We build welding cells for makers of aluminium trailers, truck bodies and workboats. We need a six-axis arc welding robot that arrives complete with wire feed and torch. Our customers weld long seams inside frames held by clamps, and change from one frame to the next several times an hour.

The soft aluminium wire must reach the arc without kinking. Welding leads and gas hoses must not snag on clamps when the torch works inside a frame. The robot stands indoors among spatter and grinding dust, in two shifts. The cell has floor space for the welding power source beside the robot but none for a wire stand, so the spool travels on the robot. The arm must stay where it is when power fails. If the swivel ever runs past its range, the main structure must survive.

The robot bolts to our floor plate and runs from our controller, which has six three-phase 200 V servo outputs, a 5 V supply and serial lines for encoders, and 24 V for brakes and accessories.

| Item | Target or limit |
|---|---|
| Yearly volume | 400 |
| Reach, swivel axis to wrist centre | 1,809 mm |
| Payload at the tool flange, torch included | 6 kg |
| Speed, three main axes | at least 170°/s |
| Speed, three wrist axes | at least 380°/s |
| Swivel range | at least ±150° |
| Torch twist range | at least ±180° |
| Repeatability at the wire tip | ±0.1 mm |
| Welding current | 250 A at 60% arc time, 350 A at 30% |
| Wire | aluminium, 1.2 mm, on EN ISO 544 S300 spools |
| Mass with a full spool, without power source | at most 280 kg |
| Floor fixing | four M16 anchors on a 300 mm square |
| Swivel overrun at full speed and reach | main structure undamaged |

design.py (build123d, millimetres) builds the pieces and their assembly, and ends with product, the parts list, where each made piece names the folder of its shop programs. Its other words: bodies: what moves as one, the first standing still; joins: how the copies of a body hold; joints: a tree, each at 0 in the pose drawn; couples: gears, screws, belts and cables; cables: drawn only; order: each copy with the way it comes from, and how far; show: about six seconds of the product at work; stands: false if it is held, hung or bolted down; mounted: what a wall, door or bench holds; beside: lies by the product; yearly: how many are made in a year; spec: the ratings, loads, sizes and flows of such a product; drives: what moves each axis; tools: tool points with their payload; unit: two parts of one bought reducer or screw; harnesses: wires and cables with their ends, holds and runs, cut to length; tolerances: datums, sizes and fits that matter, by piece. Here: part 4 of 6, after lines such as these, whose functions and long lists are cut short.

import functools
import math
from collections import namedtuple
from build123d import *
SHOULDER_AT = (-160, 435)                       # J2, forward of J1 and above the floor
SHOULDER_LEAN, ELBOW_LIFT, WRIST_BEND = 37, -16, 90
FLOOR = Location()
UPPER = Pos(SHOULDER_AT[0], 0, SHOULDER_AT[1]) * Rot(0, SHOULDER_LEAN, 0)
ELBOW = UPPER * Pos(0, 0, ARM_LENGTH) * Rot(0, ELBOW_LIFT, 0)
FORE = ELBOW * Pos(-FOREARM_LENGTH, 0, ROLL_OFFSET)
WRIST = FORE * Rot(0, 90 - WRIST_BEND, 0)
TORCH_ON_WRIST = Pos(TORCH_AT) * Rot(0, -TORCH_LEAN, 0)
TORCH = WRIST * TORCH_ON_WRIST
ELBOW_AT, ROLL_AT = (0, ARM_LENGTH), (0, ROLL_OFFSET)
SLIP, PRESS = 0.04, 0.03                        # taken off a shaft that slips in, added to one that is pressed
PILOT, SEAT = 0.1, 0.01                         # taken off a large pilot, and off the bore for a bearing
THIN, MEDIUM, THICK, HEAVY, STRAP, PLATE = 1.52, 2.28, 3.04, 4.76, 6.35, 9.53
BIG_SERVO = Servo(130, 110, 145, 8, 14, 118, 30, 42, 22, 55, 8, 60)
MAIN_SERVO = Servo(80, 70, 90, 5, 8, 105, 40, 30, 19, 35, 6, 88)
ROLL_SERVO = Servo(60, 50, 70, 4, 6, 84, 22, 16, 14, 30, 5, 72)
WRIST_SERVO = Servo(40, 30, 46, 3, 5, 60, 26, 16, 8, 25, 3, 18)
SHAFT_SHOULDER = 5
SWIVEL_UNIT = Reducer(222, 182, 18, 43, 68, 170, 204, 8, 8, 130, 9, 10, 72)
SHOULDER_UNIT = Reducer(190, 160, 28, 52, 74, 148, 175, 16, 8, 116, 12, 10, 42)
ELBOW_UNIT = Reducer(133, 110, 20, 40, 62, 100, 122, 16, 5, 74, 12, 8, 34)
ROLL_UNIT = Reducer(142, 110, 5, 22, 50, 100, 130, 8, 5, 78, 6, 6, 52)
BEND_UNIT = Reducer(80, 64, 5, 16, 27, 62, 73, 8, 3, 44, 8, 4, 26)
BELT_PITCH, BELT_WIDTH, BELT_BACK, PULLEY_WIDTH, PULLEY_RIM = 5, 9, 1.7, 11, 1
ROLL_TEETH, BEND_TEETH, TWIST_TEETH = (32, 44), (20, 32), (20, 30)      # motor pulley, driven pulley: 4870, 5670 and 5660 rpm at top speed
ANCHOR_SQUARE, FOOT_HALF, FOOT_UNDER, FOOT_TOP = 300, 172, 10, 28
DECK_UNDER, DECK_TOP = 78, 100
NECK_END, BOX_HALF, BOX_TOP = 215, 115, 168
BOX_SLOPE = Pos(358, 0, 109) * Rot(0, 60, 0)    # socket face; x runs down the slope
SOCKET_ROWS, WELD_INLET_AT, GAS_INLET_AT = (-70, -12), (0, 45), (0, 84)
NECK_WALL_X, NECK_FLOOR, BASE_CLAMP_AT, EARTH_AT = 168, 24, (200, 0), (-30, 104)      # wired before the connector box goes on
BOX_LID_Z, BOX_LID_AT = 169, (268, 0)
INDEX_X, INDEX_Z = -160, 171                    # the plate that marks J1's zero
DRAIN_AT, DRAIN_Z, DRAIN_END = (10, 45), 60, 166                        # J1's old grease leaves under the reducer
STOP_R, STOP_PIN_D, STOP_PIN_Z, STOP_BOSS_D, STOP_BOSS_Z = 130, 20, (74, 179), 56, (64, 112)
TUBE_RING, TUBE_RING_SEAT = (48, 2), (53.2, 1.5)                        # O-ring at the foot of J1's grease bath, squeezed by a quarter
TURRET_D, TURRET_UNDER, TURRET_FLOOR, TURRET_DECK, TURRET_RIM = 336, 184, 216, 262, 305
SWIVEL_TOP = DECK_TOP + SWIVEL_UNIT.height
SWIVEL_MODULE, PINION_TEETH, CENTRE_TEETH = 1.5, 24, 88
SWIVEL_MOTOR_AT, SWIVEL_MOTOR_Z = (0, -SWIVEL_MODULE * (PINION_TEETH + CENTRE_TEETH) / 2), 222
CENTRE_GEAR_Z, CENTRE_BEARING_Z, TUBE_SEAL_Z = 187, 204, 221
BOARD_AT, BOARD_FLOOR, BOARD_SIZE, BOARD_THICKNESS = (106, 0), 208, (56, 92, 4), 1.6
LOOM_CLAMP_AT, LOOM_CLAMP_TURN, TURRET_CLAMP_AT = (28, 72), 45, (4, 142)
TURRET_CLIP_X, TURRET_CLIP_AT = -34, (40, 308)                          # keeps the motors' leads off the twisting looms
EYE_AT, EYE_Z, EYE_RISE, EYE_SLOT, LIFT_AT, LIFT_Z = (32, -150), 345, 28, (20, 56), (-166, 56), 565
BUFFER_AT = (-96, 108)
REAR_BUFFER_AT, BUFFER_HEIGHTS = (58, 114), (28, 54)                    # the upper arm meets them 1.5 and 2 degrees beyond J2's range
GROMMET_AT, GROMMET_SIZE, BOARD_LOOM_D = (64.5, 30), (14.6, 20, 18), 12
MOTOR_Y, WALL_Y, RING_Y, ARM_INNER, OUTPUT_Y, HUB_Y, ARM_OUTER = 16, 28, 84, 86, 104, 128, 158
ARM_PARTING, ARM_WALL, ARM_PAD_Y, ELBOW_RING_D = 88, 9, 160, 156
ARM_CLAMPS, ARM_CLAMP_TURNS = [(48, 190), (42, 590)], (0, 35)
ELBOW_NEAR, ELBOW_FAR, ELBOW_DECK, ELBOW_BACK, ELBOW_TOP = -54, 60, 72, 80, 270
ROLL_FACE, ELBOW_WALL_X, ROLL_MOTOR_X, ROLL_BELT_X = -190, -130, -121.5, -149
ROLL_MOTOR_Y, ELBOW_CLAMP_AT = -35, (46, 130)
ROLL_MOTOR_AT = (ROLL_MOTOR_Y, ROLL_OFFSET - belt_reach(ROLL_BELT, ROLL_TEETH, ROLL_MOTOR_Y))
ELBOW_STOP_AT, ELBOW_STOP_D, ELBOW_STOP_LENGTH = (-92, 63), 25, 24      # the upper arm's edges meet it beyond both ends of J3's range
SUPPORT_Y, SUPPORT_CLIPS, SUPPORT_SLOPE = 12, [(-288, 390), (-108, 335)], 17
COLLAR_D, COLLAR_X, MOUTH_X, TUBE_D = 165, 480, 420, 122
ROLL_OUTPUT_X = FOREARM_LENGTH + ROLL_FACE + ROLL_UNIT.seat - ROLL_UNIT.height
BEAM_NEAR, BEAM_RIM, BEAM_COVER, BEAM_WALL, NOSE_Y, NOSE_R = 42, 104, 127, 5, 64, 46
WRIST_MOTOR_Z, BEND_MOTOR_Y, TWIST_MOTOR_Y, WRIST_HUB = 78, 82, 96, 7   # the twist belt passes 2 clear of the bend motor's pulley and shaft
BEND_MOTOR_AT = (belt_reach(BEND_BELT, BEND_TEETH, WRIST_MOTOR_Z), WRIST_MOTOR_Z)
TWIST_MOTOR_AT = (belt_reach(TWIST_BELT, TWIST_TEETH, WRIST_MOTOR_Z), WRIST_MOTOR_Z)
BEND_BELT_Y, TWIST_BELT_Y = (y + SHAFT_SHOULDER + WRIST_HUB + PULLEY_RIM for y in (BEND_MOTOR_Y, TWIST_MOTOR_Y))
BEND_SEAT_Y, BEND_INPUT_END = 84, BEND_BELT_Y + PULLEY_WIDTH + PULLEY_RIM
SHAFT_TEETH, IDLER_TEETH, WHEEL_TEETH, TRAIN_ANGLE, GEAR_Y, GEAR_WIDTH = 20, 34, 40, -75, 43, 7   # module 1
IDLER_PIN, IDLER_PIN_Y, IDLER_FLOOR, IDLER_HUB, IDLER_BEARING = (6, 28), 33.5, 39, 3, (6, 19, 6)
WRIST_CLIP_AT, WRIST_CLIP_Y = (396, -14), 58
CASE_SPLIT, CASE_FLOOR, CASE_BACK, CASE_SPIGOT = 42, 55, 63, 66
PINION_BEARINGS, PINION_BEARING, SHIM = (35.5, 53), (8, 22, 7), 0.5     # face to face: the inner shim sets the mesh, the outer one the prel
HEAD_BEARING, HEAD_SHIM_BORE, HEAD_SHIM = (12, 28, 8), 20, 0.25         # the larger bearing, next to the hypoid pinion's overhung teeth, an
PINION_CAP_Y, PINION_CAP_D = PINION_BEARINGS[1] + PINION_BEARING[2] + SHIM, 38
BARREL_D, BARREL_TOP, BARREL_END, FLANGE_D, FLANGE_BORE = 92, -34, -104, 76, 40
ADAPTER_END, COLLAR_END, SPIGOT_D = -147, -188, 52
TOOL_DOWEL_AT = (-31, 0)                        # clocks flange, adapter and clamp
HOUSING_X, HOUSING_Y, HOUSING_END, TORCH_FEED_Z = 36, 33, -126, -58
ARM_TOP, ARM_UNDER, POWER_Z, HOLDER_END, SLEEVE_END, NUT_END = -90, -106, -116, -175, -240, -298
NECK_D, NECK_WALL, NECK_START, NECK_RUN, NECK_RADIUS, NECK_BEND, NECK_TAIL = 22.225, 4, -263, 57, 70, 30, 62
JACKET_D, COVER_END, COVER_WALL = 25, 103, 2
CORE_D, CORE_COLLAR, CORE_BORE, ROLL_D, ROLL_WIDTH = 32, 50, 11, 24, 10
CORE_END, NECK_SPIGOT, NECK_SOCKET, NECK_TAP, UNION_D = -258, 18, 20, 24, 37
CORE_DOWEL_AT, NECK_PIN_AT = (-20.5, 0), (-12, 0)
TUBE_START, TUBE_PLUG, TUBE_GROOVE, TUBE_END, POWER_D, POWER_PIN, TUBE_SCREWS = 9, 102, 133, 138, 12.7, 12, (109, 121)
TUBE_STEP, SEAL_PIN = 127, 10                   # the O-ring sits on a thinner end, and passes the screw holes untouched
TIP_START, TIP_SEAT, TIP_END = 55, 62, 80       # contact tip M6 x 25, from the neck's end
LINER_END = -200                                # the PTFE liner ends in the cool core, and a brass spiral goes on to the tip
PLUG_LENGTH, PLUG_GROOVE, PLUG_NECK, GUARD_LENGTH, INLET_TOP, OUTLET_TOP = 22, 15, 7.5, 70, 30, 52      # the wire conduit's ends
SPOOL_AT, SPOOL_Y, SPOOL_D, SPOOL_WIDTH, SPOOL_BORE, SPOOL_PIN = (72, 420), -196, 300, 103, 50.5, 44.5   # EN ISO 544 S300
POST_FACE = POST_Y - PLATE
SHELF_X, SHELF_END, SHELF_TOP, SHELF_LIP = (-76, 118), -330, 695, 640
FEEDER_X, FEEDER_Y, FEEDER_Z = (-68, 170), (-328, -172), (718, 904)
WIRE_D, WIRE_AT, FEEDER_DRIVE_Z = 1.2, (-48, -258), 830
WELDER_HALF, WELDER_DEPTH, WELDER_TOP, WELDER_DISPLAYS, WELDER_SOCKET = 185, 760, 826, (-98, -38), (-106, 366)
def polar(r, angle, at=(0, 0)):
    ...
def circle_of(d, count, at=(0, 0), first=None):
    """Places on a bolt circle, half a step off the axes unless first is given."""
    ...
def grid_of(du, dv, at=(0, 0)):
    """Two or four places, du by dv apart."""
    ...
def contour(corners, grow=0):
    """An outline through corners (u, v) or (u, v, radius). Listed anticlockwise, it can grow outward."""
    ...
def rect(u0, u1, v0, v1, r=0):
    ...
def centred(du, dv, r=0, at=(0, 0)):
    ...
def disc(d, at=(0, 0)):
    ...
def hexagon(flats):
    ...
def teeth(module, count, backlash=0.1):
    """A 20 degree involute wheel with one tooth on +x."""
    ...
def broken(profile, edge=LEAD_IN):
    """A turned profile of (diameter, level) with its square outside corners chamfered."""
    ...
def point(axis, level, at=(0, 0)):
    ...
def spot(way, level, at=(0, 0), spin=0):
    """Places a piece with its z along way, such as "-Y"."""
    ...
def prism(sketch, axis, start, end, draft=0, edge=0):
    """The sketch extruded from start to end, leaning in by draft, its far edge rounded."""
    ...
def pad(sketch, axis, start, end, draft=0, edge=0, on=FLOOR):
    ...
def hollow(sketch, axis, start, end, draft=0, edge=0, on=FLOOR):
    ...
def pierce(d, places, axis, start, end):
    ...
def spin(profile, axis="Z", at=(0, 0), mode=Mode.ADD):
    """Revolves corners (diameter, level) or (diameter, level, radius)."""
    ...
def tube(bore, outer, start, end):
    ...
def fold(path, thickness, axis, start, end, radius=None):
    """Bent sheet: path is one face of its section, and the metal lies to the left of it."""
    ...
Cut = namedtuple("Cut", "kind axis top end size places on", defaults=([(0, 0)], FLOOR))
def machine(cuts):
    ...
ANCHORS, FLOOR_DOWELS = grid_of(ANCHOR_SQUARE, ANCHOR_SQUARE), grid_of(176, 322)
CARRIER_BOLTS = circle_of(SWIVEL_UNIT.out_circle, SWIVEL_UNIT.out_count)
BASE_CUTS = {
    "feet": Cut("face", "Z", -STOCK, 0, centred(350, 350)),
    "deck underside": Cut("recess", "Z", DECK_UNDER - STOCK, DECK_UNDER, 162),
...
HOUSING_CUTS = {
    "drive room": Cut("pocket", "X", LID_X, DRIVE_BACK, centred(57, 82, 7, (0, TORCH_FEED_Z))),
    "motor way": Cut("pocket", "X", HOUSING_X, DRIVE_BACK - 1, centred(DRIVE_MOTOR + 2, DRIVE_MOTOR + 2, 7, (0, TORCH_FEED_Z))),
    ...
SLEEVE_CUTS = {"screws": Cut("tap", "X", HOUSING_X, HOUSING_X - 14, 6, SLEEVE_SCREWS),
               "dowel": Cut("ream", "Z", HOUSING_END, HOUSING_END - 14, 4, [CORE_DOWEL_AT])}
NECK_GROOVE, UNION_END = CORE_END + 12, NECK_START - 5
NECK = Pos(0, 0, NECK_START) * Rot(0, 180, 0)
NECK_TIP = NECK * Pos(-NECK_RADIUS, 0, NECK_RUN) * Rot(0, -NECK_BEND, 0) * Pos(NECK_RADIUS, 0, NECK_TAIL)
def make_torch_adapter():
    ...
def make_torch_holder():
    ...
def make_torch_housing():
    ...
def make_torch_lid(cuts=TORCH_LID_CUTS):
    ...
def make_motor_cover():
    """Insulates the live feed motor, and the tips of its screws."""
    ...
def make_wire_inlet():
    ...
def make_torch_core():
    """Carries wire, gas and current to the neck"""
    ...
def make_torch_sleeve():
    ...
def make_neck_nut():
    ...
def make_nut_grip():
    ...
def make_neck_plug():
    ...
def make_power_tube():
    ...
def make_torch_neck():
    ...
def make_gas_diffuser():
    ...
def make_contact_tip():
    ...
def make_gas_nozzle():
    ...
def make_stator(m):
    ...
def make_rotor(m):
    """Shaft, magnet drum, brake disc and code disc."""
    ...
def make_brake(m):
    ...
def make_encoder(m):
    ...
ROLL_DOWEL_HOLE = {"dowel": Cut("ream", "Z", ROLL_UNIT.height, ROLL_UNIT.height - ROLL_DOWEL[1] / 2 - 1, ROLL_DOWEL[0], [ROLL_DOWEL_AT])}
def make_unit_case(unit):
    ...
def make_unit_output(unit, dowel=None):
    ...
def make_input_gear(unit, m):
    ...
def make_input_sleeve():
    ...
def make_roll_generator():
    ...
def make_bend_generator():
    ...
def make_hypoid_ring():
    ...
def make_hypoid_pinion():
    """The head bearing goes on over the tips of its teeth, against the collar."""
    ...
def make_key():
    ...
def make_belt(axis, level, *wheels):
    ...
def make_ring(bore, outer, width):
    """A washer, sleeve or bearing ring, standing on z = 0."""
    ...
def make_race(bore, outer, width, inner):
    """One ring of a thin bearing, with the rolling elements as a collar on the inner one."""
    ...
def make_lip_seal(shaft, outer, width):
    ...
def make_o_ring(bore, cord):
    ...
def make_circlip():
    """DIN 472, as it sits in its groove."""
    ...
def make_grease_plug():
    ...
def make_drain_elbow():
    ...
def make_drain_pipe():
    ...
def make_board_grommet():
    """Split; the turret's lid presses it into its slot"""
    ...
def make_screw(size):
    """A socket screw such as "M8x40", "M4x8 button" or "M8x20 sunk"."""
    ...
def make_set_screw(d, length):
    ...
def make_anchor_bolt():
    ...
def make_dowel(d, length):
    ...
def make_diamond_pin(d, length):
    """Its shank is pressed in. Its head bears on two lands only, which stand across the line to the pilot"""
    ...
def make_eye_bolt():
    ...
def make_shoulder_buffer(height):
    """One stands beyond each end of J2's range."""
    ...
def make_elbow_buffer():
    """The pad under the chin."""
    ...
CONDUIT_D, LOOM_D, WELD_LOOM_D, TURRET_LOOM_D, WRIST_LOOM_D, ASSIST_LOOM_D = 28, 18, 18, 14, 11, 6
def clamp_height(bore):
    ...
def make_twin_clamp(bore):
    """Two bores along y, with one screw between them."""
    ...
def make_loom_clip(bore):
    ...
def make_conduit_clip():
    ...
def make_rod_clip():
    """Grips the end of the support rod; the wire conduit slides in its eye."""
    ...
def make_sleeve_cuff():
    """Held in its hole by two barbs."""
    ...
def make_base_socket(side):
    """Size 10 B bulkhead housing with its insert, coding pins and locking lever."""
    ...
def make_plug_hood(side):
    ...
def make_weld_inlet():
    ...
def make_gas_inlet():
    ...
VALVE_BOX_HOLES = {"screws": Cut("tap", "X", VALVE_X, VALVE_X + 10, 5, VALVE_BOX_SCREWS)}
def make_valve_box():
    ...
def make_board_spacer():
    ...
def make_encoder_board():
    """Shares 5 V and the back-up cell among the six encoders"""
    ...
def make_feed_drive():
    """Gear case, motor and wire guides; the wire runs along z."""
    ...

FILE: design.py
def make_feed_shaft():
    with BuildPart() as shaft:
        pad(teeth(1, ROLL_D), "Z", -17, -9)
        spin([(0, -9), (12, -9), (12, 0), (8 - SLIP, 0), (8 - SLIP, ROLL_WIDTH - 0.1), (4, ROLL_WIDTH - 0.1), (4, 0), (0, 0)])
        pad(slot(2 - SLIP, 5, (0, 5), 90), "X", 3, 4.8)
    return shaft.part


ROLL_RIM = ROLL_D - 0.4                         # the rims stay apart, so that the spring's whole force is on the wire
FEED_ROLL = broken(tube(8, ROLL_RIM, 0, ROLL_WIDTH), 0.3)


def make_feed_roll():
    """Its U groove has the wire's radius, and cradles soft aluminium without flatting it"""
    with BuildPart() as roll:
        spin(FEED_ROLL)
        with Locations((0, 0, ROLL_WIDTH / 2)):
            Torus(ROLL_D / 2, WIRE_D / 2, mode=Mode.SUBTRACT)
        hollow(keyway(8, 2), "Z", 0, ROLL_WIDTH)
    return roll.part


def make_spool():
    with BuildPart() as spool:
        spin([(SPOOL_BORE, 0), (SPOOL_D, 0), (SPOOL_D, 6), (200, 6), (200, SPOOL_WIDTH - 6), (SPOOL_D, SPOOL_WIDTH - 6), (SPOOL_D, SPOOL_WIDTH), (SPOOL_BORE, SPOOL_WIDTH)])
        for turn in range(0, 360, 45):
            sector = contour([(*polar(r, turn + a), 3) for r, a in ((62, 4), (143, 2), (143, 22.5), (143, 43), (62, 41))])
            hollow(sector, "Z", SPOOL_WIDTH, SPOOL_WIDTH - 4)
        pierce(10, [(SPOOL_PIN, 0)], "Z", 0, 25)
    return spool.part


def make_wire_coil():
    return turned(tube(200, 288, 6, SPOOL_WIDTH - 6))


def make_cover_clip():
    """Pushed over both brims until its dimples snap into their holes."""
    with BuildPart() as clip:
        fold([(1, SHELL_WALL), (17, SHELL_WALL), (17, -SHELL_WALL), (1, -SHELL_WALL)], 0.4, "Z", -16, 16)
        for way in (-1, 1):
            spin([(0, way * SHELL_WALL), (2.4, way * SHELL_WALL), (1, way * (SHELL_WALL - 0.6)), (0, way * (SHELL_WALL - 0.6))], "Y", (DIMPLE_AT, 0))
    return clip.part


def make_wire_guide():
    """Keeps the live welding wire off the shelf and the feeder's floor"""
    return turned([(7, -3), (18, -3), (18, 0), (12, 0), (12, 17), (10, 18), (10, 34), (3, 34), (3, 2)])


def make_outlet_liner():
    """Leads the live wire from the rolls into the conduit without its touching the outlet"""
    start = FEEDER_DRIVE_Z + 39 - FEEDER_Z[1]
    return turned([(4, start), (5.9, start), *cone(10, 5.9, LINER_HEAD, -1)[::-1], (9.8, LINER_HEAD + 2), (2, LINER_HEAD + 2), (2, start + 3)])


def make_conduit_end():
    """The lined plug that is crimped on the wire conduit, with a groove for its set screw and a ribbed bend guard."""
    ribs = [(18 - z / 16 - dip, z + rise) for z in range(10, GUARD_LENGTH - 5, 8) for dip, rise in ((0, 0), (3, 1), (3, 3), (0, 4))]
    return turned([(2, -PLUG_LENGTH), (9, -PLUG_LENGTH), (9.9, 0.5 - PLUG_LENGTH), (9.9, -PLUG_GROOVE - 2.1), (PLUG_NECK, -PLUG_GROOVE - 2.1),
                   (PLUG_NECK, 2.1 - PLUG_GROOVE), (9.9, 2.1 - PLUG_GROOVE), (9.9, 0), (18, 0), *ribs, (13, GUARD_LENGTH), (2, GUARD_LENGTH)])


def make_panel_pillar():
    """Holds the free side of the feeder's panel"""
    with BuildPart() as pillar:
        pad(hexagon(8), "Z", 0, PILLAR_LENGTH)
        for start in (0, PILLAR_LENGTH - 10):
            hollow(disc(4), "Z", start, start + 10)
    return pillar.part


def make_feeder_foot():
    high = FEEDER_Z[0] - SHELF_TOP
    return turned([(6, 0), (28, 0), (28, high), (6, high), (6, high - 10), (0, high - 10), (0, 10), (6, 10)])


CONTROL_HOLES = {"screws": Cut("tap", "Z", FEEDER_Z[0] + MEDIUM, FEEDER_Z[0] + 12, 4, CONTROL_SCREWS)}


def make_feed_control():
    with BuildPart() as control:
        pad(rect(-8, 60, -318, -283, 2), "Z", FEEDER_Z[0] + MEDIUM, FEEDER_Z[1] - 8)
        hollow(centred(54, 22, 2, (24, 848)), "Y", -318, -316)
        for row in (752, 782, 812):
            for x in (8, 24, 40):
                pad(centred(11, 16, 2, (x, row)), "Y", -318, -320)
        machine(CONTROL_HOLES)
    return control.part


def make_neck_liner():
    """Guides the wire from the rolls into the core. Its nipple keeps the gas out of the drive, and it pulls out with the neck"""
    length = CORE_TOP - LINER_END
    return turned([(2, 0), (9.8, 0), (10.8, 0.5), (10.8, 2), (8.5, 2), (8.5, 4), (10.8, 4), (10.8, 6), (4, 6), (4, length - 8), (5, length - 8), (5, length + 8),
                   (4, length + 8), (4, length), (2, length)])


def make_liner_spiral():
    """Close-wound brass, crimped to the liner in a ferrule, which bears the heat of neck and tip. It is drawn as a tube"""
    return bent_rod(4, 1, LINER_END - NECK_START + NECK_RUN, NECK_RADIUS, NECK_BEND, NECK_TAIL + TIP_START)


def make_nozzle_insulator():
    """A wearing part. Both threads are in brass bushes, and the glass-bonded mica between them bears 400 C."""
    return turned(broken([(16, 6), (22.4, 6), (22.4, 0.3), (25, 0.3), (25, 9), (20.4, 9), (20.4, 12), (22, 12), (22, 26), (16, 26)], 0.3))


def make_neck_jacket():
    return bent_rod(JACKET_D, (JACKET_D - NECK_D) / 2, NECK_RUN - NECK_SOCKET, NECK_RADIUS, NECK_BEND, NECK_TAIL)


NOSE_UNDER = POWER_Z - 19
COUPLING_HOLES = {"sleeve room": Cut("recess", "X", TUBE_PLUG - 5, TUBE_PLUG, 15.4, [(0, POWER_Z)], TORCH_ON_WRIST),
                  "socket": Cut("bore", "X", TUBE_PLUG, TUBE_STEP + 1, POWER_PIN, [(0, POWER_Z)], TORCH_ON_WRIST),
                  "seal seat": Cut("bore", "X", TUBE_STEP + 1, TUBE_END + 1, SEAL_PIN, [(0, POWER_Z)], TORCH_ON_WRIST),
                  "gas way": Cut("recess", "X", TUBE_END, TUBE_END + 16, 5, [(0, POWER_Z)], TORCH_ON_WRIST),
                  "gas inlet": Cut("recess", "Z", -180, -197, 4),
                  "cap seats": Cut("recess", "Z", NOSE_UNDER, NOSE_UNDER + 4, 8, [(x, 0) for x in TUBE_SCREWS], TORCH_ON_WRIST),
                  "screws": Cut("tap", "Z", NOSE_UNDER + 4, POWER_Z - 4, 6, [(x, 0) for x in TUBE_SCREWS], TORCH_ON_WRIST)}


def make_torch_coupling():
    """Insulated end of the through-arm cable; the power tube is clamped in its nose."""
    with BuildPart() as coupling:
        pad(rect(-12, 12, NOSE_UNDER, POWER_Z + 10, 5), "X", TUBE_PLUG - 5, TUBE_END + 8, on=TORCH_ON_WRIST)
        hollow(disc(FLANGE_D), "Z", COLLAR_END, ADAPTER_END)
        spin(broken([(0, -214), (46, -214), (46, COLLAR_END), (36 - SLIP, COLLAR_END), (36 - SLIP, -128), (30, -128), (30, -180), (0, -180)]))
        machine(COUPLING_HOLES)
    return coupling.part


# ================================================================ bought: welding power source (front on y = 0)
def make_welder_case():
    with BuildPart() as case:
        pad(rect(4 - WELDER_HALF, WELDER_HALF - 4, 12, WELDER_TOP - 8, 12), "Y", 20, WELDER_DEPTH)
        pad(rect(2 - WELDER_HALF, WELDER_HALF - 2, WELDER_TOP - 40, WELDER_TOP - 6, 12), "Y", 50, WELDER_DEPTH + 2)
        for at in grid_of(2 * WELDER_HALF - 70, WELDER_DEPTH - 130, (0, WELDER_DEPTH / 2 + 25)):
            pad(disc(44, at), "Z", 0, 12)
        for z in (90, 320, 530, 720):
            pad(disc(12, (WELDER_DEPTH - 15, z)), "X", -WELDER_HALF - 2, WELDER_HALF + 2)
        for at in grid_of(2 * WELDER_HALF - 60, 0, (0, WELDER_DEPTH - 15)) + [(0, WELDER_DEPTH - 15)]:
            pad(disc(12, at), "Z", WELDER_TOP - 6, WELDER_TOP - 1, edge=2)
        hollow(centred(12, 70, 2, (122, 196)), "Y", 20, 24)
        spin([(31, 20), (44, 20), (42, 11), (31, 11)], "Y", WELDER_SOCKET)
        louvres = [(x, 522 - 15 * k) for x in (-102, -34, 34, 102) for k in range(9 if x < -100 else 15)]
        add([prism(centred(54, 6, 0, at), "Y", 20, 28) for at in louvres], mode=Mode.SUBTRACT)
        vents = [(y, low + 15 * k) for y in (100, 180, 260) for low in (70, 350) for k in range(15)]
        add([prism(centred(60, 7, 0, at), "X", side * WELDER_HALF, side * (WELDER_HALF - 12)) for at in vents for side in (-1, 1)], mode=Mode.SUBTRACT)
    return case.part


def make_welder_frame():
    inner = WELDER_HALF - 36
    with BuildPart() as frame:
        pad(contour([(-WELDER_HALF, 0, 9), (WELDER_HALF, 0, 9), (WELDER_HALF, WELDER_TOP, 20), (-WELDER_HALF, WELDER_TOP, 20)]), "Y", 50, 0, edge=8)
        hollow(rect(4 - WELDER_HALF, WELDER_HALF - 4, -20, WELDER_TOP - 8, 12), "Y", 20, 50)
        hollow(contour([(-inner, 0), (inner, 0), (inner, 556), (0, 536), (-inner, 556)]), "Y", 0, 20)
        hollow(rect(-136, 136, 645, 775, 3), "Y", 0, 20)
    return frame.part


def make_welder_panel():
    with BuildPart() as panel:
        pad(rect(-136, 136, 645, 775, 3), "Y", 10, 20)
        for at in [(x, z) for x in (8, 32, 56) for z in (668, 696, 724, 752)]:
            pad(centred(13, 13, 2, at), "Y", 10, 8)
        for x in WELDER_DISPLAYS:
            pad(centred(54, 9, 2, (x, 733)), "Y", 10, 8.5)
        hollow(rect(73, 75, 645, 775), "Y", 10, 11)
    return panel.part


def make_welder_display():
    with BuildPart() as display:
        pad(centred(42, 22, 1), "Z", 0, 2)
    return display.part


def make_welder_knob():
    return turned([(0, 0), (29, 0), (29, 4), (24, 5), (21, 18, 2), (0, 18)])


def make_welder_switch():
    with BuildPart() as switch:
        pad(centred(46, 76, 4), "Z", 0, 26, 3, 2)
    return switch.part


def make_welder_handle():
    return turned([(0, 0), (48, 0), (46, 18, 6), (0, 18)])


def make_welder_nipple():
    return turned([(0, 0), (22, 0), (22, 8), (14, 8), (14, 22), (8, 22), (8, 10), (0, 10)])


# ================================================================ places
SWIVEL = spot("-Z", SWIVEL_TOP)
SHOULDER = spot("+Y", OUTPUT_Y - SHOULDER_UNIT.height, SHOULDER_AT)
ELBOW_GEAR = ELBOW * spot("+Y", OUTPUT_Y - ELBOW_UNIT.height)
ROLL = ELBOW * spot("-X", ROLL_FACE + ROLL_UNIT.seat, ROLL_AT)
BEND = FORE * spot("-Y", BEND_SEAT_Y + BEND_UNIT.seat)
SWIVEL_MOTOR = spot("-Z", SWIVEL_MOTOR_Z, SWIVEL_MOTOR_AT, 180)
SWIVEL_ROTOR = SWIVEL_MOTOR * Rot(0, 0, 180 / PINION_TEETH)
SHOULDER_MOTOR = spot("+Y", MOTOR_Y, SHOULDER_AT)
ELBOW_MOTOR = ELBOW * spot("+Y", MOTOR_Y, spin=180)
ROLL_MOTOR = ELBOW * spot("-X", ROLL_MOTOR_X, ROLL_MOTOR_AT)
WRIST_MOTORS = [FORE * spot("+Y", BEND_MOTOR_Y, BEND_MOTOR_AT, 90), FORE * spot("+Y", TWIST_MOTOR_Y, TWIST_MOTOR_AT, 90)]
MOTOR_PLATES = [FORE * Pos(point("Y", BEND_MOTOR_Y, BEND_MOTOR_AT)), FORE * Pos(point("Y", TWIST_MOTOR_Y, TWIST_MOTOR_AT)) * Rot(0, 180, 0)]
TWIST_AXLE, ON_SHOULDER = WRIST * spot("+Y", 0, spin=-TRAIN_ANGLE), Pos(0, 0, SHAFT_SHOULDER)
PULLEYS = [(ROLL_PULLEYS[0], ROLL_MOTOR * ON_SHOULDER), (ROLL_PULLEYS[1], ELBOW * spot("+X", ROLL_BELT_X - PULLEY_RIM, ROLL_AT)),
           (WRIST_MOTOR_PULLEY, WRIST_MOTORS[0] * ON_SHOULDER), (BEND_PULLEY, FORE * spot("+Y", BEND_BELT_Y - PULLEY_RIM)),
           (WRIST_MOTOR_PULLEY, WRIST_MOTORS[1] * ON_SHOULDER), (TWIST_PULLEY, TWIST_AXLE * Pos(0, 0, TWIST_BELT_Y - PULLEY_RIM))]
SET_SCREWS = [place * spot("-X", -p.bore / 2 - 6, set_screw_at(p)) for p, place in PULLEYS]
HYPOID = WRIST * spot("+Y", 0, WHEEL_AT, -TRAIN_ANGLE)
SMALL_BEARINGS = [WRIST * spot("+Y", CASE_FLOOR), FORE * spot("-Y", BEND_INPUT_END)]
THRUST_BEARINGS = [HYPOID * Pos(0, 0, y) for y in PINION_BEARINGS]
DRAIN = spot("+Y", DRAIN_END, (DRAIN_AT[0], DRAIN_Z))
GROMMET = Pos(*GROMMET_AT, TURRET_DECK - GROMMET_SIZE[2] / 2)
POWER = TORCH * spot("+X", 0, (0, POWER_Z))
CONDUIT_ENDS = [Pos(*WIRE_AT, FEEDER_Z[1] + OUTLET_TOP), TORCH * Pos(0, 0, INLET_TOP)]
IDLER_PLACE = WRIST * spot("+Y", GEAR_Y, IDLER_AT, 180 / IDLER_TEETH - TRAIN_ANGLE)
LOOM_CLAMPS = [spot("+Z", NECK_FLOOR, BASE_CLAMP_AT, 90), spot("+Z", TURRET_DECK, LOOM_CLAMP_AT, LOOM_CLAMP_TURN)]
VALVE_CLAMP = ELBOW * spot("-Y", VALVE_EAR_Y, VALVE_CLAMP_AT, -90)
CONDUIT_CLAMPS = [spot("+Z", TURRET_DECK, TURRET_CLAMP_AT), *[UPPER * spot("+Y", ARM_PAD_Y, at, -turn) for at, turn in zip(ARM_CLAMPS, ARM_CLAMP_TURNS)],
                  ELBOW * spot("+X", ROLL_MOTOR_X, ELBOW_CLAMP_AT, 90)]
CUFFS = [FORE * spot("-X", MOUTH_X), WRIST * spot("+Z", BARREL_TOP)]
EARTH = spot("+X", NECK_WALL_X - 2, EARTH_AT, -90)
TURRET_CLIP, WRIST_CLIP = spot("+X", TURRET_CLIP_X, TURRET_CLIP_AT, 180), FORE * spot("+Y", WRIST_CLIP_Y, WRIST_CLIP_AT)
CONDUIT_CLIPS = [ELBOW * Pos(x, 0, z) * Rot(0, SUPPORT_SLOPE, 0) for x, z in SUPPORT_CLIPS]
SOCKETS = [BOX_SLOPE * Pos(0, y, 1) for y in SOCKET_ROWS]
BOARD = Pos(*BOARD_AT, BOARD_FLOOR + 8)
FEED_DRIVES = [FEEDER, TORCH * Pos(0, 0, TORCH_FEED_Z)]
DRIVE_SPACERS = [FEED_DRIVES[1] * spot("-X", 8, at) for at in DRIVE_SCREWS]
FEED_ROLLS = [drive * spot("-X", ROLL_WIDTH / 2, at, k * 180 / ROLL_D) for drive in FEED_DRIVES for k, at in enumerate(grid_of(ROLL_D, 0))]
LINER = TORCH * Pos(0, 0, CORE_TOP) * Rot(0, 180, 0)
ROD_CLIP = ELBOW * ROD * Pos(-ROD_PATH[1], 0, ROD_SEAT + ROD_PATH[0]) * Rot(0, -ROD_PATH[2], 0) * Pos(ROD_PATH[1], 0, ROD_PATH[3] - 8)
SHELL = Pos(point("Y", -SHELL_CUSHION, SPOOL_AT))
DRAG_SPRING, FEEDER_BACK = 26, FEEDER_X[1] + 2 + THIN
WELDER_KNOBS = [(-102, 664), (-36, 664), (102, 664), (112, 750)]


def screws_in(cut, level, frame=FLOOR):
    """Screws in the holes of a cut, with their heads bearing at level."""
    way = "+" if level > (cut.top + cut.end) / 2 else "-"
    return [frame * cut.on * spot(way + cut.axis, level, at) for at in cut.places]


def motor_screws(m, place):
    return [place * spot("-Z", -m.flange, at) for at in circle_of(m.circle, 4)]


def case_screws(unit, place):
    return [place * Pos(*at, unit.top) for at in circle_of(unit.circle, unit.count)]


GREASE_PLUGS = [*screws_in(TURRET_CUTS["swivel ports"], TURRET_FLOOR - 2), *screws_in(TURRET_CUTS["shoulder ports"], MOTOR_Y + 4),
                *screws_in(ELBOW_CUTS["grease ports"], MOTOR_Y, ELBOW),
                *[place for cuts in (CASE_CUTS, WRIST_CUTS) for place in screws_in(cuts["grease port"], cuts["grease port"].top, WRIST)], DRAIN]
SHOULDER_WASHERS, ELBOW_WASHERS = (screws_in(ARM_CUTS[name], ARM_CUTS[name].top, UPPER) for name in ("shoulder bolts", "elbow bolts"))

WEB_WASHERS, COLLAR_WASHERS = screws_in(TUBE_CUTS["output bolts"], TUBE_WEB_X, FORE), screws_in(FOREARM_CUTS["collar bolts"], COLLAR_BACK, FORE)

# Screws in metal get thread locker, and the faces of reducers, their motors and the wrist case a liquid gasket; neither is drawn
# The reducers' output screws are class 12.9, at 30 kN (J2), 18 kN (J3) and 4.4 kN (J5): by friction they hold 3100, 1200 and 116 N m
# Each set of screws: size, the body that carries it
SCREWS = {
    "cable tube": ("M5x16", "base", screws_in(BASE_CUTS["tube screws"], DECK_UNDER - 6)),
    "carrier": ("M10x40", "base", [spot("-Z", DECK_UNDER, at) for at in CARRIER_BOLTS]),
    "connector box": ("M6x30", "base", screws_in(BOX_CUTS["bolts"], NECK_END - 18)),
    "sockets": ("M4x12", "base", screws_in(BOX_CUTS["socket screws"], 5) + screws_in(BOX_CUTS["inlet screws"], 5)),
    "base clamp": ("M6x40", "base", [LOOM_CLAMPS[0] * Pos(0, 0, 2 * clamp_height(LOOM_D))]),
    "earth": ("M5x10", "base", [EARTH * Pos(0, 0, 1)]),
    "box lid": ("M4x8 button", "base", screws_in(BOX_CUTS["lid screws"], BOX_LID_Z + THIN)),
    "index plate": ("M5x14", "base", screws_in(BASE_CUTS["index screws"], INDEX_X - HEAVY)),
    "centre gear": ("M5x16", "swivel input", [Pos(*at, CENTRE_GEAR_Z + GEAR_WEB) for at in SLEEVE_BOLTS]),
    "swivel case": ("M8x40", "turret", case_screws(SWIVEL_UNIT, SWIVEL)),
    "pinion": ("M6x12", "swivel rotor", [SWIVEL_ROTOR * Pos(0, 0, 38)]),
    "swivel motor": ("M5x16", "turret", motor_screws(MAIN_SERVO, SWIVEL_MOTOR)),
    "shoulder case": ("M8x40", "turret", case_screws(SHOULDER_UNIT, SHOULDER)),
    "shoulder motor": ("M8x25", "turret", motor_screws(BIG_SERVO, SHOULDER_MOTOR)),
    "shoulder buffer": ("M6x16", "turret", screws_in(TURRET_CUTS["buffer screws"], TURRET_DECK + 6)),
    "loom clamp": ("M6x35", "turret", [LOOM_CLAMPS[1] * Pos(0, 0, 2 * clamp_height(LOOM_D))]),
    "turret clamp": ("M6x45", "turret", [CONDUIT_CLAMPS[0] * Pos(0, 0, 2 * clamp_height(CONDUIT_D))]),
    "turret clip": ("M4x10", "turret", screws_in(TURRET_CUTS["clip screw"], TURRET_CLIP_X + 3)),
    "board": ("M3x6", "turret", [BOARD * Pos(*at, BOARD_THICKNESS) for at in BOARD_HOLES]),
    "turret lid": ("M5x10", "turret", screws_in(TURRET_CUTS["lid screws"], TURRET_DECK + MEDIUM)),
    "shoulder output": ("M10x30", "upper arm", [place * Pos(0, 0, 2) for place in SHOULDER_WASHERS]),
    "elbow output": ("M8x30", "upper arm", [place * Pos(0, 0, 1.6) for place in ELBOW_WASHERS]),
    "hub caps": ("M4x8 button", "upper arm", screws_in(ARM_CUTS["cap screws"], HUB_Y + THIN, UPPER)),
    "conduit guard": ("M4x8 button", "upper arm", screws_in(ARM_CUTS["guard screws"], ARM_PAD_Y + MEDIUM, UPPER)),
    "arm clamps": ("M6x50", "upper arm", [place * Pos(0, 0, 2 * clamp_height(CONDUIT_D)) for place in CONDUIT_CLAMPS[1:3]]),
    "elbow case": ("M5x30", "elbow", case_screws(ELBOW_UNIT, ELBOW_GEAR)),
    "elbow motor": ("M5x20", "elbow", motor_screws(MAIN_SERVO, ELBOW_MOTOR)),
    "roll case": ("M5x25", "elbow", case_screws(ROLL_UNIT, ROLL)),
    "roll motor": ("M4x12", "elbow", motor_screws(ROLL_SERVO, ROLL_MOTOR)),
    "roll mount": ("M5x14", "elbow", screws_in(ELBOW_CUTS["mount screws"], ELBOW_DECK + STRAP, ELBOW)),
    "belt guard": ("M4x8 button", "elbow", screws_in(ELBOW_CUTS["belt guard screws"], ELBOW_WALL_X + THIN, ELBOW)),
    "elbow clamp": ("M6x45", "elbow", [CONDUIT_CLAMPS[3] * Pos(0, 0, 2 * clamp_height(CONDUIT_D))]),
    "elbow buffer": ("M5x16", "elbow", screws_in(ELBOW_CUTS["buffer screws"], 6, ELBOW)),
    "elbow stop": ("M12x45", "elbow", screws_in(ELBOW_CUTS["stop screw"], RING_Y + ELBOW_STOP_LENGTH, ELBOW)),
    "cover ears": ("M5x12", "elbow", screws_in(ELBOW_CUTS["cover ears"], ELBOW_WALL_X + 5, ELBOW)),
    "cover foot": ("M5x12", "elbow", screws_in(ELBOW_CUTS["cover foot"], ELBOW_DECK + 5, ELBOW)),
    "motor guard": ("M5x10", "elbow", screws_in(ELBOW_CUTS["guard screws"], ELBOW_BACK + MEDIUM, ELBOW)),
    "valve bracket": ("M5x14", "elbow", screws_in(ELBOW_CUTS["valve screws"], ELBOW_DECK + HEAVY, ELBOW)),
    "valve box": ("M5x12", "elbow", screws_in(VALVE_BOX_HOLES["screws"], VALVE_X - HEAVY, ELBOW)),
    "valve clamp": ("M6x35", "elbow", [VALVE_CLAMP * Pos(0, 0, 2 * clamp_height(LOOM_D))]),
    "support": ("M5x16", "elbow", screws_in(ELBOW_CUTS["support screws"], ELBOW_TOP + STRAP, ELBOW)),
    "conduit clips": ("M5x30", "elbow", screws_in(SUPPORT_CUTS["clip screws"], -SUPPORT_Y, ELBOW)),
    "roll output": ("M6x25", "forearm", [place * Pos(0, 0, TUBE_WASHER[2]) for place in WEB_WASHERS]),
    "collar": ("M6x30", "forearm", [place * Pos(0, 0, TUBE_WASHER[2]) for place in COLLAR_WASHERS]),
    "bend case": ("M3x20", "forearm", case_screws(BEND_UNIT, BEND)),
    "bend motor": ("M3x8", "forearm", motor_screws(WRIST_SERVO, WRIST_MOTORS[0])),
    "twist motor": ("M3x8", "forearm", motor_screws(WRIST_SERVO, WRIST_MOTORS[1])),
    "bend plate": ("M4x10", "forearm", screws_in(FOREARM_CUTS["bend plate screws"], BEND_MOTOR_Y + THICK, FORE)),
    "twist plate": ("M4x10", "forearm", screws_in(FOREARM_CUTS["twist plate screws"], TWIST_MOTOR_Y + THICK, FORE)),
    "wrist clip": ("M4x10", "forearm", screws_in(FOREARM_CUTS["clip screw"], WRIST_CLIP_Y + 3, FORE)),
    "forearm cover": ("M4x16", "forearm", screws_in(FOREARM_CUTS["cover screws"], BEAM_RIM + 7, FORE)),
    "bend output": ("M4x16", "wrist", screws_in(CASE_CUTS["output bolts"], CASE_FLOOR, WRIST)),
    "pinion cap": ("M3x10 sunk", "wrist", screws_in(CASE_CUTS["cap screws"], CAP_FACE, WRIST)),
    "wrist front": ("M4x16", "wrist", screws_in(CASE_CUTS["body screws"], WRIST_SEAT_Y, WRIST)),
    "wrist back": ("M4x20", "wrist", screws_in(WRIST_CUTS["back screws"], CASE_BACK - 8, WRIST)),
    "retainer": ("M3x12", "wrist", screws_in(WRIST_CUTS["retainer screws"], BARREL_END - 7, WRIST)),
    "ring gear": ("M3x12", "flange", screws_in(FLANGE_CUTS["ring gear screws"], -74, WRIST)),
    "adapter": ("M4x20", "flange", screws_in(FLANGE_CUTS["tool screws"], ADAPTER_END + 9, WRIST)),
    "pinch": ("M6x25", "flange", screws_in(CLAMP_CUTS["pinch screw"], -12, WRIST)),
    "holder": ("M6x25", "flange", screws_in(HOLDER_CUTS["arm screws"], ARM_SEAT, TORCH)),
    "sleeve": ("M6x30", "flange", screws_in(SLEEVE_CUTS["screws"], HOLDER_SEAT, TORCH)),
    "torch head": ("M5x30", "flange", screws_in(HOUSING_CUTS["holder screws"], HOLDER_SEAT, TORCH)),
    "motor cover": ("M4x12", "flange", screws_in(HOUSING_CUTS["cover screws"], HOUSING_X + COVER_WALL, TORCH)),
    "torch drive": ("M4x30", "flange", [place * Pos(0, 0, 3) for place in DRIVE_SPACERS]),
    "torch lid": ("M3x12 button", "flange", screws_in(HOUSING_CUTS["lid screws"], -HOUSING_X, TORCH)),
    "post": ("M8x20 sunk", "turret", screws_in(TURRET_CUTS["post bolts"], POST_FACE)),
    "spool cover": ("M5x10", "turret", screws_in(POST_CUTS["cover screws"], POST_FACE - SHELL_CUSHION - SHELL_WALL)),
    "feet below": ("M6x12", "turret", [spot("-Z", SHELF_TOP - HEAVY, at) for at in FEEDER_FEET]),
    "feet above": ("M6x10", "turret", [Pos(*at, FEEDER_Z[0] + MEDIUM) for at in FEEDER_FEET]),
    "drive insulator": ("M4x16", "turret", screws_in(BULKHEAD_CUTS["insulator screws"], INSULATOR_BACK)),
    "assist drive": ("M4x30", "turret", [FEEDER * spot("-X", 8, at) for at in DRIVE_SCREWS]),
    "feed control": ("M4x8 button", "turret", screws_in(CONTROL_HOLES["screws"], FEEDER_Z[0])),
    "feeder panels": ("M4x6 button", "turret", [spot("+Y", FEEDER_Y[1] + THIN, at) for at in PANEL_SCREWS]),
    "pillar foot": ("M4x8 button", "turret", [spot("+Y", FEEDER_Y[1], PILLAR_AT)]),
    "pillar head": ("M4x8 button", "turret", [spot("-Y", FEEDER_Y[1] - MEDIUM - PILLAR_LENGTH - THIN, PILLAR_AT)]),
    **{name: ("M4x8 button", name, [place * Pos(0, 0, ROLL_WIDTH + 1)])
       for name, place in zip(("assist roll", "assist pressure roll", "torch roll", "torch pressure roll"), FEED_ROLLS)},
}


def screws(size):
    screw = make_screw(size)
    return [place * screw for s, _, places in SCREWS.values() if s == size for place in places]


def copies(piece, places):
    return [place * piece for place in places]


if __name__ == "__main__":
    main_motors = [SWIVEL_MOTOR, ELBOW_MOTOR]
    assembly = Compound(children=[
        FLOOR * make_base(),  # Base-1
        *copies(make_ring(17, 30, 3), [Pos(*at, FOOT_TOP) for at in ANCHORS]),  # Anchor washer
        *copies(make_anchor_bolt(), [Pos(*at, FOOT_TOP + 3) for at in ANCHORS]),  # Anchor bolt
        FLOOR * make_connector_box(),  # Connector box-1
        SOCKETS[0] * make_base_socket(-1),  # Base socket-1
        SOCKETS[1] * make_base_socket(1),  # Signal socket-1
        SOCKETS[0] * Pos(0, 0, 26) * make_plug_hood(-1),  # Controller plug-1
        SOCKETS[1] * Pos(0, 0, 26) * make_plug_hood(1),  # Signal plug-1
        Pos(0, 0, BOX_LID_Z) * make_box_lid(),  # Box lid-1
        FLOOR * make_index_plate(),  # Index plate-1
        Pos(STOP_R, 0, STOP_PIN_Z[0]) * make_stop_pin(),  # Stop pin-1
        Pos(*DRAIN_AT, DECK_UNDER) * make_drain_elbow(),  # Drain elbow-1
        DRAIN * make_drain_pipe(),  # Drain pipe-1
        BOX_SLOPE * Pos(*WELD_INLET_AT, 1) * make_weld_inlet(),  # Welding inlet-1
        BOX_SLOPE * Pos(*GAS_INLET_AT, 1) * make_gas_inlet(),  # Gas inlet-1
        Pos(0, 0, DECK_UNDER) * make_cable_tube(),  # Cable tube-1
        Pos(0, 0, DECK_UNDER + TUBE_RING_SEAT[1] / 2) * make_o_ring(*TUBE_RING),  # Base O-ring-1
        EARTH * make_ring(5.3, 10, 1),  # Earth lock washer-1
        *copies(make_twin_clamp(LOOM_D), [*LOOM_CLAMPS, VALVE_CLAMP]),  # Loom clamp
        *copies(make_twin_clamp(CONDUIT_D), CONDUIT_CLAMPS),  # Conduit clamp

        SWIVEL * make_unit_case(SWIVEL_UNIT),  # Swivel reducer case-1
        SWIVEL * make_unit_output(SWIVEL_UNIT),  # Swivel reducer output-1
        SWIVEL * make_input_sleeve(),  # Swivel reducer input-1
        Pos(0, 0, CENTRE_GEAR_Z) * make_centre_gear(),  # Centre gear-1
        Pos(0, 0, CENTRE_GEAR_Z) * make_centre_spacer(),  # Centre spacer-1
        Pos(0, 0, CENTRE_BEARING_Z) * make_race(60, 78, 10, True),  # Centre bearing inner-1
        Pos(0, 0, CENTRE_BEARING_Z) * make_race(60, 78, 10, False),  # Centre bearing outer-1
        Pos(0, 0, TUBE_SEAL_Z + 7) * Rot(180, 0, 0) * make_lip_seal(48, 62, 7),  # Tube seal-1
        SWIVEL_ROTOR * Pos(0, 0, 5) * make_swivel_pinion(),  # Swivel pinion-1
        SWIVEL_ROTOR * Pos(0, 0, 36) * make_ring(6.4, 25, 2),  # Pinion washer-1
        *copies(make_stator(MAIN_SERVO), main_motors),  # Main stator
        *copies(make_rotor(MAIN_SERVO), [SWIVEL_ROTOR, ELBOW_MOTOR]),  # Main rotor
        *copies(make_brake(MAIN_SERVO), main_motors),  # Main brake
        *copies(make_encoder(MAIN_SERVO), main_motors),  # Main encoder
        FLOOR * make_turret(),  # Turret-1
        *copies(make_grease_plug(), GREASE_PLUGS),  # Grease plug
        spot("+Z", EYE_Z, EYE_AT, 90) * make_eye_bolt(),  # Eye bolt-1
        Pos(*BUFFER_AT, TURRET_DECK) * make_shoulder_buffer(BUFFER_HEIGHTS[0]),  # Shoulder buffer-1
        Pos(*REAR_BUFFER_AT, TURRET_DECK) * make_shoulder_buffer(BUFFER_HEIGHTS[1]),  # Rear buffer-1
        GROMMET * make_board_grommet(),  # Board grommet-1
        TURRET_CLIP * make_loom_clip(TURRET_LOOM_D),  # Turret loom clip-1
        *copies(make_board_spacer(), [BOARD * Pos(*at, -8) for at in BOARD_HOLES]),  # Board spacer
        BOARD * make_encoder_board(),  # Encoder board-1
        Pos(0, 0, TURRET_DECK) * make_turret_lid(),  # Turret lid-1

        SHOULDER * make_unit_case(SHOULDER_UNIT),  # Shoulder reducer case-1
        SHOULDER * Rot(0, 0, SHOULDER_LEAN) * make_unit_output(SHOULDER_UNIT),  # Shoulder reducer output-1
        SHOULDER * make_input_gear(SHOULDER_UNIT, BIG_SERVO),  # Shoulder reducer input-1
        SHOULDER_MOTOR * make_stator(BIG_SERVO),  # Shoulder stator-1
        SHOULDER_MOTOR * make_rotor(BIG_SERVO),  # Shoulder rotor-1
        SHOULDER_MOTOR * make_brake(BIG_SERVO),  # Shoulder brake-1
        SHOULDER_MOTOR * make_encoder(BIG_SERVO),  # Shoulder encoder-1
        UPPER * make_upper_arm(),  # Upper arm-1
        *copies(make_ring(10.5, 20, 2), SHOULDER_WASHERS),  # Shoulder washer
        *copies(make_ring(8.4, 16, 1.6), ELBOW_WASHERS),  # Elbow washer
        UPPER * spot("+Y", HUB_Y) * make_shoulder_cap(),  # Shoulder cap-1
        UPPER * spot("+Y", HUB_Y, ELBOW_AT) * make_elbow_cap(),  # Elbow cap-1
        UPPER * make_conduit_guard(),  # Conduit guard-1

        ELBOW * make_elbow_housing(),  # Elbow housing-1
        ELBOW_GEAR * make_unit_case(ELBOW_UNIT),  # Elbow reducer case-1
        ELBOW_GEAR * Rot(0, 0, -ELBOW_LIFT) * make_unit_output(ELBOW_UNIT),  # Elbow reducer output-1
        ELBOW_GEAR * Rot(0, 0, 180) * make_input_gear(ELBOW_UNIT, MAIN_SERVO),  # Elbow reducer input-1
        ELBOW * CHIN * make_elbow_buffer(),  # Elbow buffer-1
        ELBOW * spot("+Y", RING_Y, ELBOW_STOP_AT) * make_ring(12.2, ELBOW_STOP_D, ELBOW_STOP_LENGTH),  # Elbow stop-1
        ELBOW * make_motor_guard(),  # Motor guard-1
        ELBOW * make_elbow_cover(),  # Elbow cover-1
        ELBOW * make_valve_bracket(),  # Valve bracket-1
        ELBOW * make_valve_box(),  # Valve box-1
        ELBOW * make_conduit_support(),  # Conduit support-1
        *copies(make_conduit_clip(), CONDUIT_CLIPS),  # Conduit clip
        ELBOW * ROD * make_rod_socket(),  # Rod socket-1
        ELBOW * ROD * Pos(0, 0, ROD_SEAT) * make_support_rod(),  # Support rod-1
        ROD_CLIP * make_rod_clip(),  # Rod clip-1

        ROLL * make_unit_case(ROLL_UNIT),  # Roll reducer case-1
        ROLL * make_unit_output(ROLL_UNIT, ROLL_DOWEL_HOLE),  # Roll reducer output-1
        ROLL * make_roll_generator(),  # Roll reducer input-1
        ELBOW * make_roll_motor_mount(),  # Roll motor mount-1
        ROLL_MOTOR * make_stator(ROLL_SERVO),  # Roll stator-1
        ROLL_MOTOR * make_rotor(ROLL_SERVO),  # Roll rotor-1
        ROLL_MOTOR * make_brake(ROLL_SERVO),  # Roll brake-1
        ROLL_MOTOR * make_encoder(ROLL_SERVO),  # Roll encoder-1
        PULLEYS[0][1] * make_roll_motor_pulley(),  # Roll motor pulley-1
        PULLEYS[1][1] * make_roll_pulley(),  # Roll pulley-1
        ELBOW * make_belt("X", ROLL_BELT_X, *zip((ROLL_MOTOR_AT, ROLL_AT), ROLL_TEETH)),  # Roll belt-1
        ELBOW * make_belt_guard(),  # Belt guard-1
        FORE * make_forearm_tube(),  # Forearm tube-1
        *copies(make_ring(*TUBE_WASHER), WEB_WASHERS + COLLAR_WASHERS),  # Forearm washer
        FORE * spot("+X", ROLL_OUTPUT_X - ROLL_DOWEL[1] / 2, ROLL_DOWEL_AT) * make_diamond_pin(*ROLL_DOWEL),  # Roll dowel-1
        FORE * spot("+X", ROLL_OUTPUT_X) * make_roll_liner(),  # Roll liner-1
        FORE * spot("+X", COLLAR_X) * make_centring_ring(),  # Centring ring-1
        FORE * make_forearm(),  # Forearm-1
        FORE * make_forearm_cover(),  # Forearm cover-1
        *copies(make_sleeve_cuff(), CUFFS),  # Sleeve cuff
        WRIST_CLIP * make_loom_clip(WRIST_LOOM_D),  # Wrist loom clip-1

        *copies(make_wrist_motor_plate(), MOTOR_PLATES),  # Wrist motor plate
        *copies(make_stator(WRIST_SERVO), WRIST_MOTORS),  # Wrist stator
        *copies(make_rotor(WRIST_SERVO), WRIST_MOTORS),  # Wrist rotor
        *copies(make_brake(WRIST_SERVO), WRIST_MOTORS),  # Wrist brake
        *copies(make_encoder(WRIST_SERVO), WRIST_MOTORS),  # Wrist encoder
        *copies(make_wrist_motor_pulley(), [PULLEYS[2][1], PULLEYS[4][1]]),  # Wrist motor pulley
        PULLEYS[3][1] * make_bend_pulley(),  # Bend pulley-1
        PULLEYS[5][1] * make_twist_pulley(),  # Twist pulley-1
        *copies(make_set_screw(4, 6), SET_SCREWS),  # Pulley set screw
        FORE * make_belt("Y", BEND_BELT_Y, *zip((BEND_MOTOR_AT, (0, 0)), BEND_TEETH)),  # Bend belt-1
        FORE * make_belt("Y", TWIST_BELT_Y, *zip((TWIST_MOTOR_AT, (0, 0)), TWIST_TEETH)),  # Twist belt-1
        BEND * make_unit_case(BEND_UNIT),  # Bend reducer case-1

        WRIST * spot("-Y", BEND_SEAT_Y + BEND_UNIT.seat, spin=TRAIN_ANGLE) * make_unit_output(BEND_UNIT),  # Bend reducer output-1
        BEND * make_bend_generator(),  # Bend reducer input-1
        WRIST * make_wrist_case(),  # Wrist case-1
        WRIST * make_wrist_body(),  # Wrist body-1
        *copies(make_dowel(6, 18), [WRIST * spot("+Y", CASE_SPLIT - 7, at) for at in CASE_DOWELS]),  # Wrist dowel
        TWIST_AXLE * Pos(0, 0, GEAR_Y) * make_twist_shaft(),  # Twist shaft-1
        IDLER_PLACE * make_idler_gear(),  # Idler gear-1
        IDLER_PLACE * make_ring(IDLER_BEARING[0], 10.2, IDLER_BEARING[2]),  # Idler bearing inner-1
        IDLER_PLACE * make_ring(10.3, *IDLER_BEARING[1:]),  # Idler bearing outer-1
        IDLER_PLACE * make_circlip(),  # Idler circlip-1
        WRIST * spot("+Y", IDLER_PIN_Y, IDLER_AT) * make_dowel(*IDLER_PIN),  # Idler pin-1
        WRIST * spot("-Y", CASE_FLOOR, IDLER_AT) * make_ring(6.1, 9, CASE_FLOOR - GEAR_Y - IDLER_BEARING[2]),  # Long idler spacer-1
        WRIST * spot("+Y", IDLER_FLOOR, IDLER_AT) * make_ring(6.1, 9, GEAR_Y - IDLER_FLOOR - SLIP),  # Short idler spacer-1
        HYPOID * Pos(0, 0, GEAR_Y) * make_twist_gear(),  # Twist gear-1
        *copies(make_key(), [HYPOID * Pos(0, 0, WHEEL_KEY_AT), TWIST_AXLE * Pos(0, 0, GEAR_Y + PULLEY_KEY_AT)]),  # Twist key
        HYPOID * make_hypoid_pinion(),  # Hypoid pinion-1
        THRUST_BEARINGS[0] * make_race(*HEAD_BEARING, True),  # Pinion head bearing inner-1
        THRUST_BEARINGS[0] * make_race(*HEAD_BEARING, False),  # Pinion head bearing outer-1
        THRUST_BEARINGS[0] * Pos(0, 0, -HEAD_SHIM) * make_ring(HEAD_SHIM_BORE, HEAD_BEARING[1] - PILOT, HEAD_SHIM),  # Pinion head shim-1
        THRUST_BEARINGS[1] * make_race(*PINION_BEARING, True),  # Pinion bearing inner-1
        THRUST_BEARINGS[1] * make_race(*PINION_BEARING, False),  # Pinion bearing outer-1
        HYPOID * Pos(0, 0, PINION_CAP_Y - SHIM) * make_ring(16, 21.9, SHIM),  # Pinion shim-1
        WRIST * make_pinion_cap(),  # Pinion cap-1
        TWIST_AXLE * Pos(0, 0, BEND_INPUT_END) * make_ring(8.1, 10.4, 1),  # Pinion spacer-1
        *copies(make_ring(8, 10.6, 5), SMALL_BEARINGS),  # Wrist bearing inner
        *copies(make_ring(10.7, 16, 5), SMALL_BEARINGS),  # Wrist bearing outer
        WRIST * make_hypoid_ring(),  # Hypoid ring-1
        WRIST * Pos(0, 0, BARREL_END + 8) * make_ring(60.1, 65, SHIM),  # Ring shim-1
        WRIST * make_hollow_flange(),  # Hollow flange-1
        WRIST * Pos(0, 0, BARREL_END) * make_race(60, 76, 8, True),  # Flange bearing inner-1
        WRIST * Pos(0, 0, BARREL_END) * make_race(60, 76, 8, False),  # Flange bearing outer-1
        WRIST * make_bearing_retainer(),  # Bearing retainer-1
        WRIST * Pos(0, 0, BARREL_END - 6) * make_lip_seal(64, 72, 4),  # Flange seal-1
        WRIST * spot("-Z", -45) * make_lip_seal(46, 56, 5),  # Bore seal-1

        WRIST * make_torch_adapter(),  # Torch adapter-1
        *copies(make_dowel(4, 35), [WRIST * Pos(*TOOL_DOWEL_AT, ADAPTER_END - 6), TORCH * Pos(*CORE_DOWEL_AT, CORE_TOP - 35)]),  # Tool dowel
        WRIST * make_torch_clamp(),  # Torch clamp-1
        WRIST * make_torch_coupling(),  # Torch coupling-1
        WRIST * spot("+X", 34 - SLIP / 2, (0, COUPLING_SCREW_Z)) * make_set_screw(6, 16),  # Coupling set screw-1
        TORCH * make_torch_holder(),  # Torch holder-1
        TORCH * make_torch_housing(),  # Torch housing-1
        TORCH * make_torch_lid(),  # Torch lid-1
        TORCH * make_wire_inlet(),  # Wire inlet-1
        TORCH * make_torch_core(),  # Torch core-1
        TORCH * Pos(*NECK_PIN_AT, CORE_END - 2.5) * make_dowel(3, 8),  # Neck pin-1
        TORCH * make_motor_cover(),  # Motor cover-1
        TORCH * make_torch_sleeve(),  # Torch sleeve-1
        POWER * make_power_tube(),  # Power tube-1
        POWER * Pos(0, 0, CORE_COLLAR / 2) * make_ring(POWER_D, 15, TUBE_PLUG - CORE_COLLAR / 2),  # Tube insulation-1
        POWER * Pos(0, 0, TUBE_GROOVE) * make_o_ring(7.5, 1.5),  # Tube O-ring-1
        *copies(make_set_screw(6, 8), [TORCH * spot("-Z", POWER_Z - (POWER_PIN - SLIP) / 2 - 8, (x, 0)) for x in TUBE_SCREWS]),  # Tube set screw
        *copies(make_dowel(8.05, 4), [TORCH * Pos(x, 0, NOSE_UNDER) for x in TUBE_SCREWS]),  # Blanking plug
        TORCH * make_neck_plug(),  # Neck plug-1
        TORCH * Pos(0, 0, NECK_GROOVE) * make_o_ring(15.5, 1.5),  # Neck seal-1
        LINER * make_neck_liner(),  # Neck liner-1
        LINER * Pos(0, 0, CORE_TOP - LINER_END) * make_liner_spiral(),  # Liner spiral-1
        LINER * Pos(0, 0, 3) * make_o_ring(8, 1.5),  # Liner O-ring-1
        TORCH * make_neck_nut(),  # Neck nut-1
        TORCH * make_nut_grip(),  # Nut grip-1
        TORCH * NECK * Pos(0, 0, NECK_SOCKET) * make_neck_jacket(),  # Neck jacket-1
        TORCH * NECK * make_torch_neck(),  # Torch neck-1
        TORCH * NECK_TIP * make_gas_diffuser(),  # Gas diffuser-1
        TORCH * NECK_TIP * make_nozzle_insulator(),  # Nozzle insulator-1
        TORCH * NECK_TIP * make_contact_tip(),  # Contact tip-1
        TORCH * NECK_TIP * make_gas_nozzle(),  # Gas nozzle-1
        *copies(make_feed_drive(), FEED_DRIVES),  # Feed drive
        *copies(make_ring(4.3, 8, 3), DRIVE_SPACERS),  # Drive spacer
        *copies(make_feed_shaft(), FEED_ROLLS[::2]),  # Feed shaft
        *copies(make_feed_shaft(), FEED_ROLLS[1::2]),  # Pressure shaft
        *copies(make_feed_roll(), FEED_ROLLS),  # Feed roll
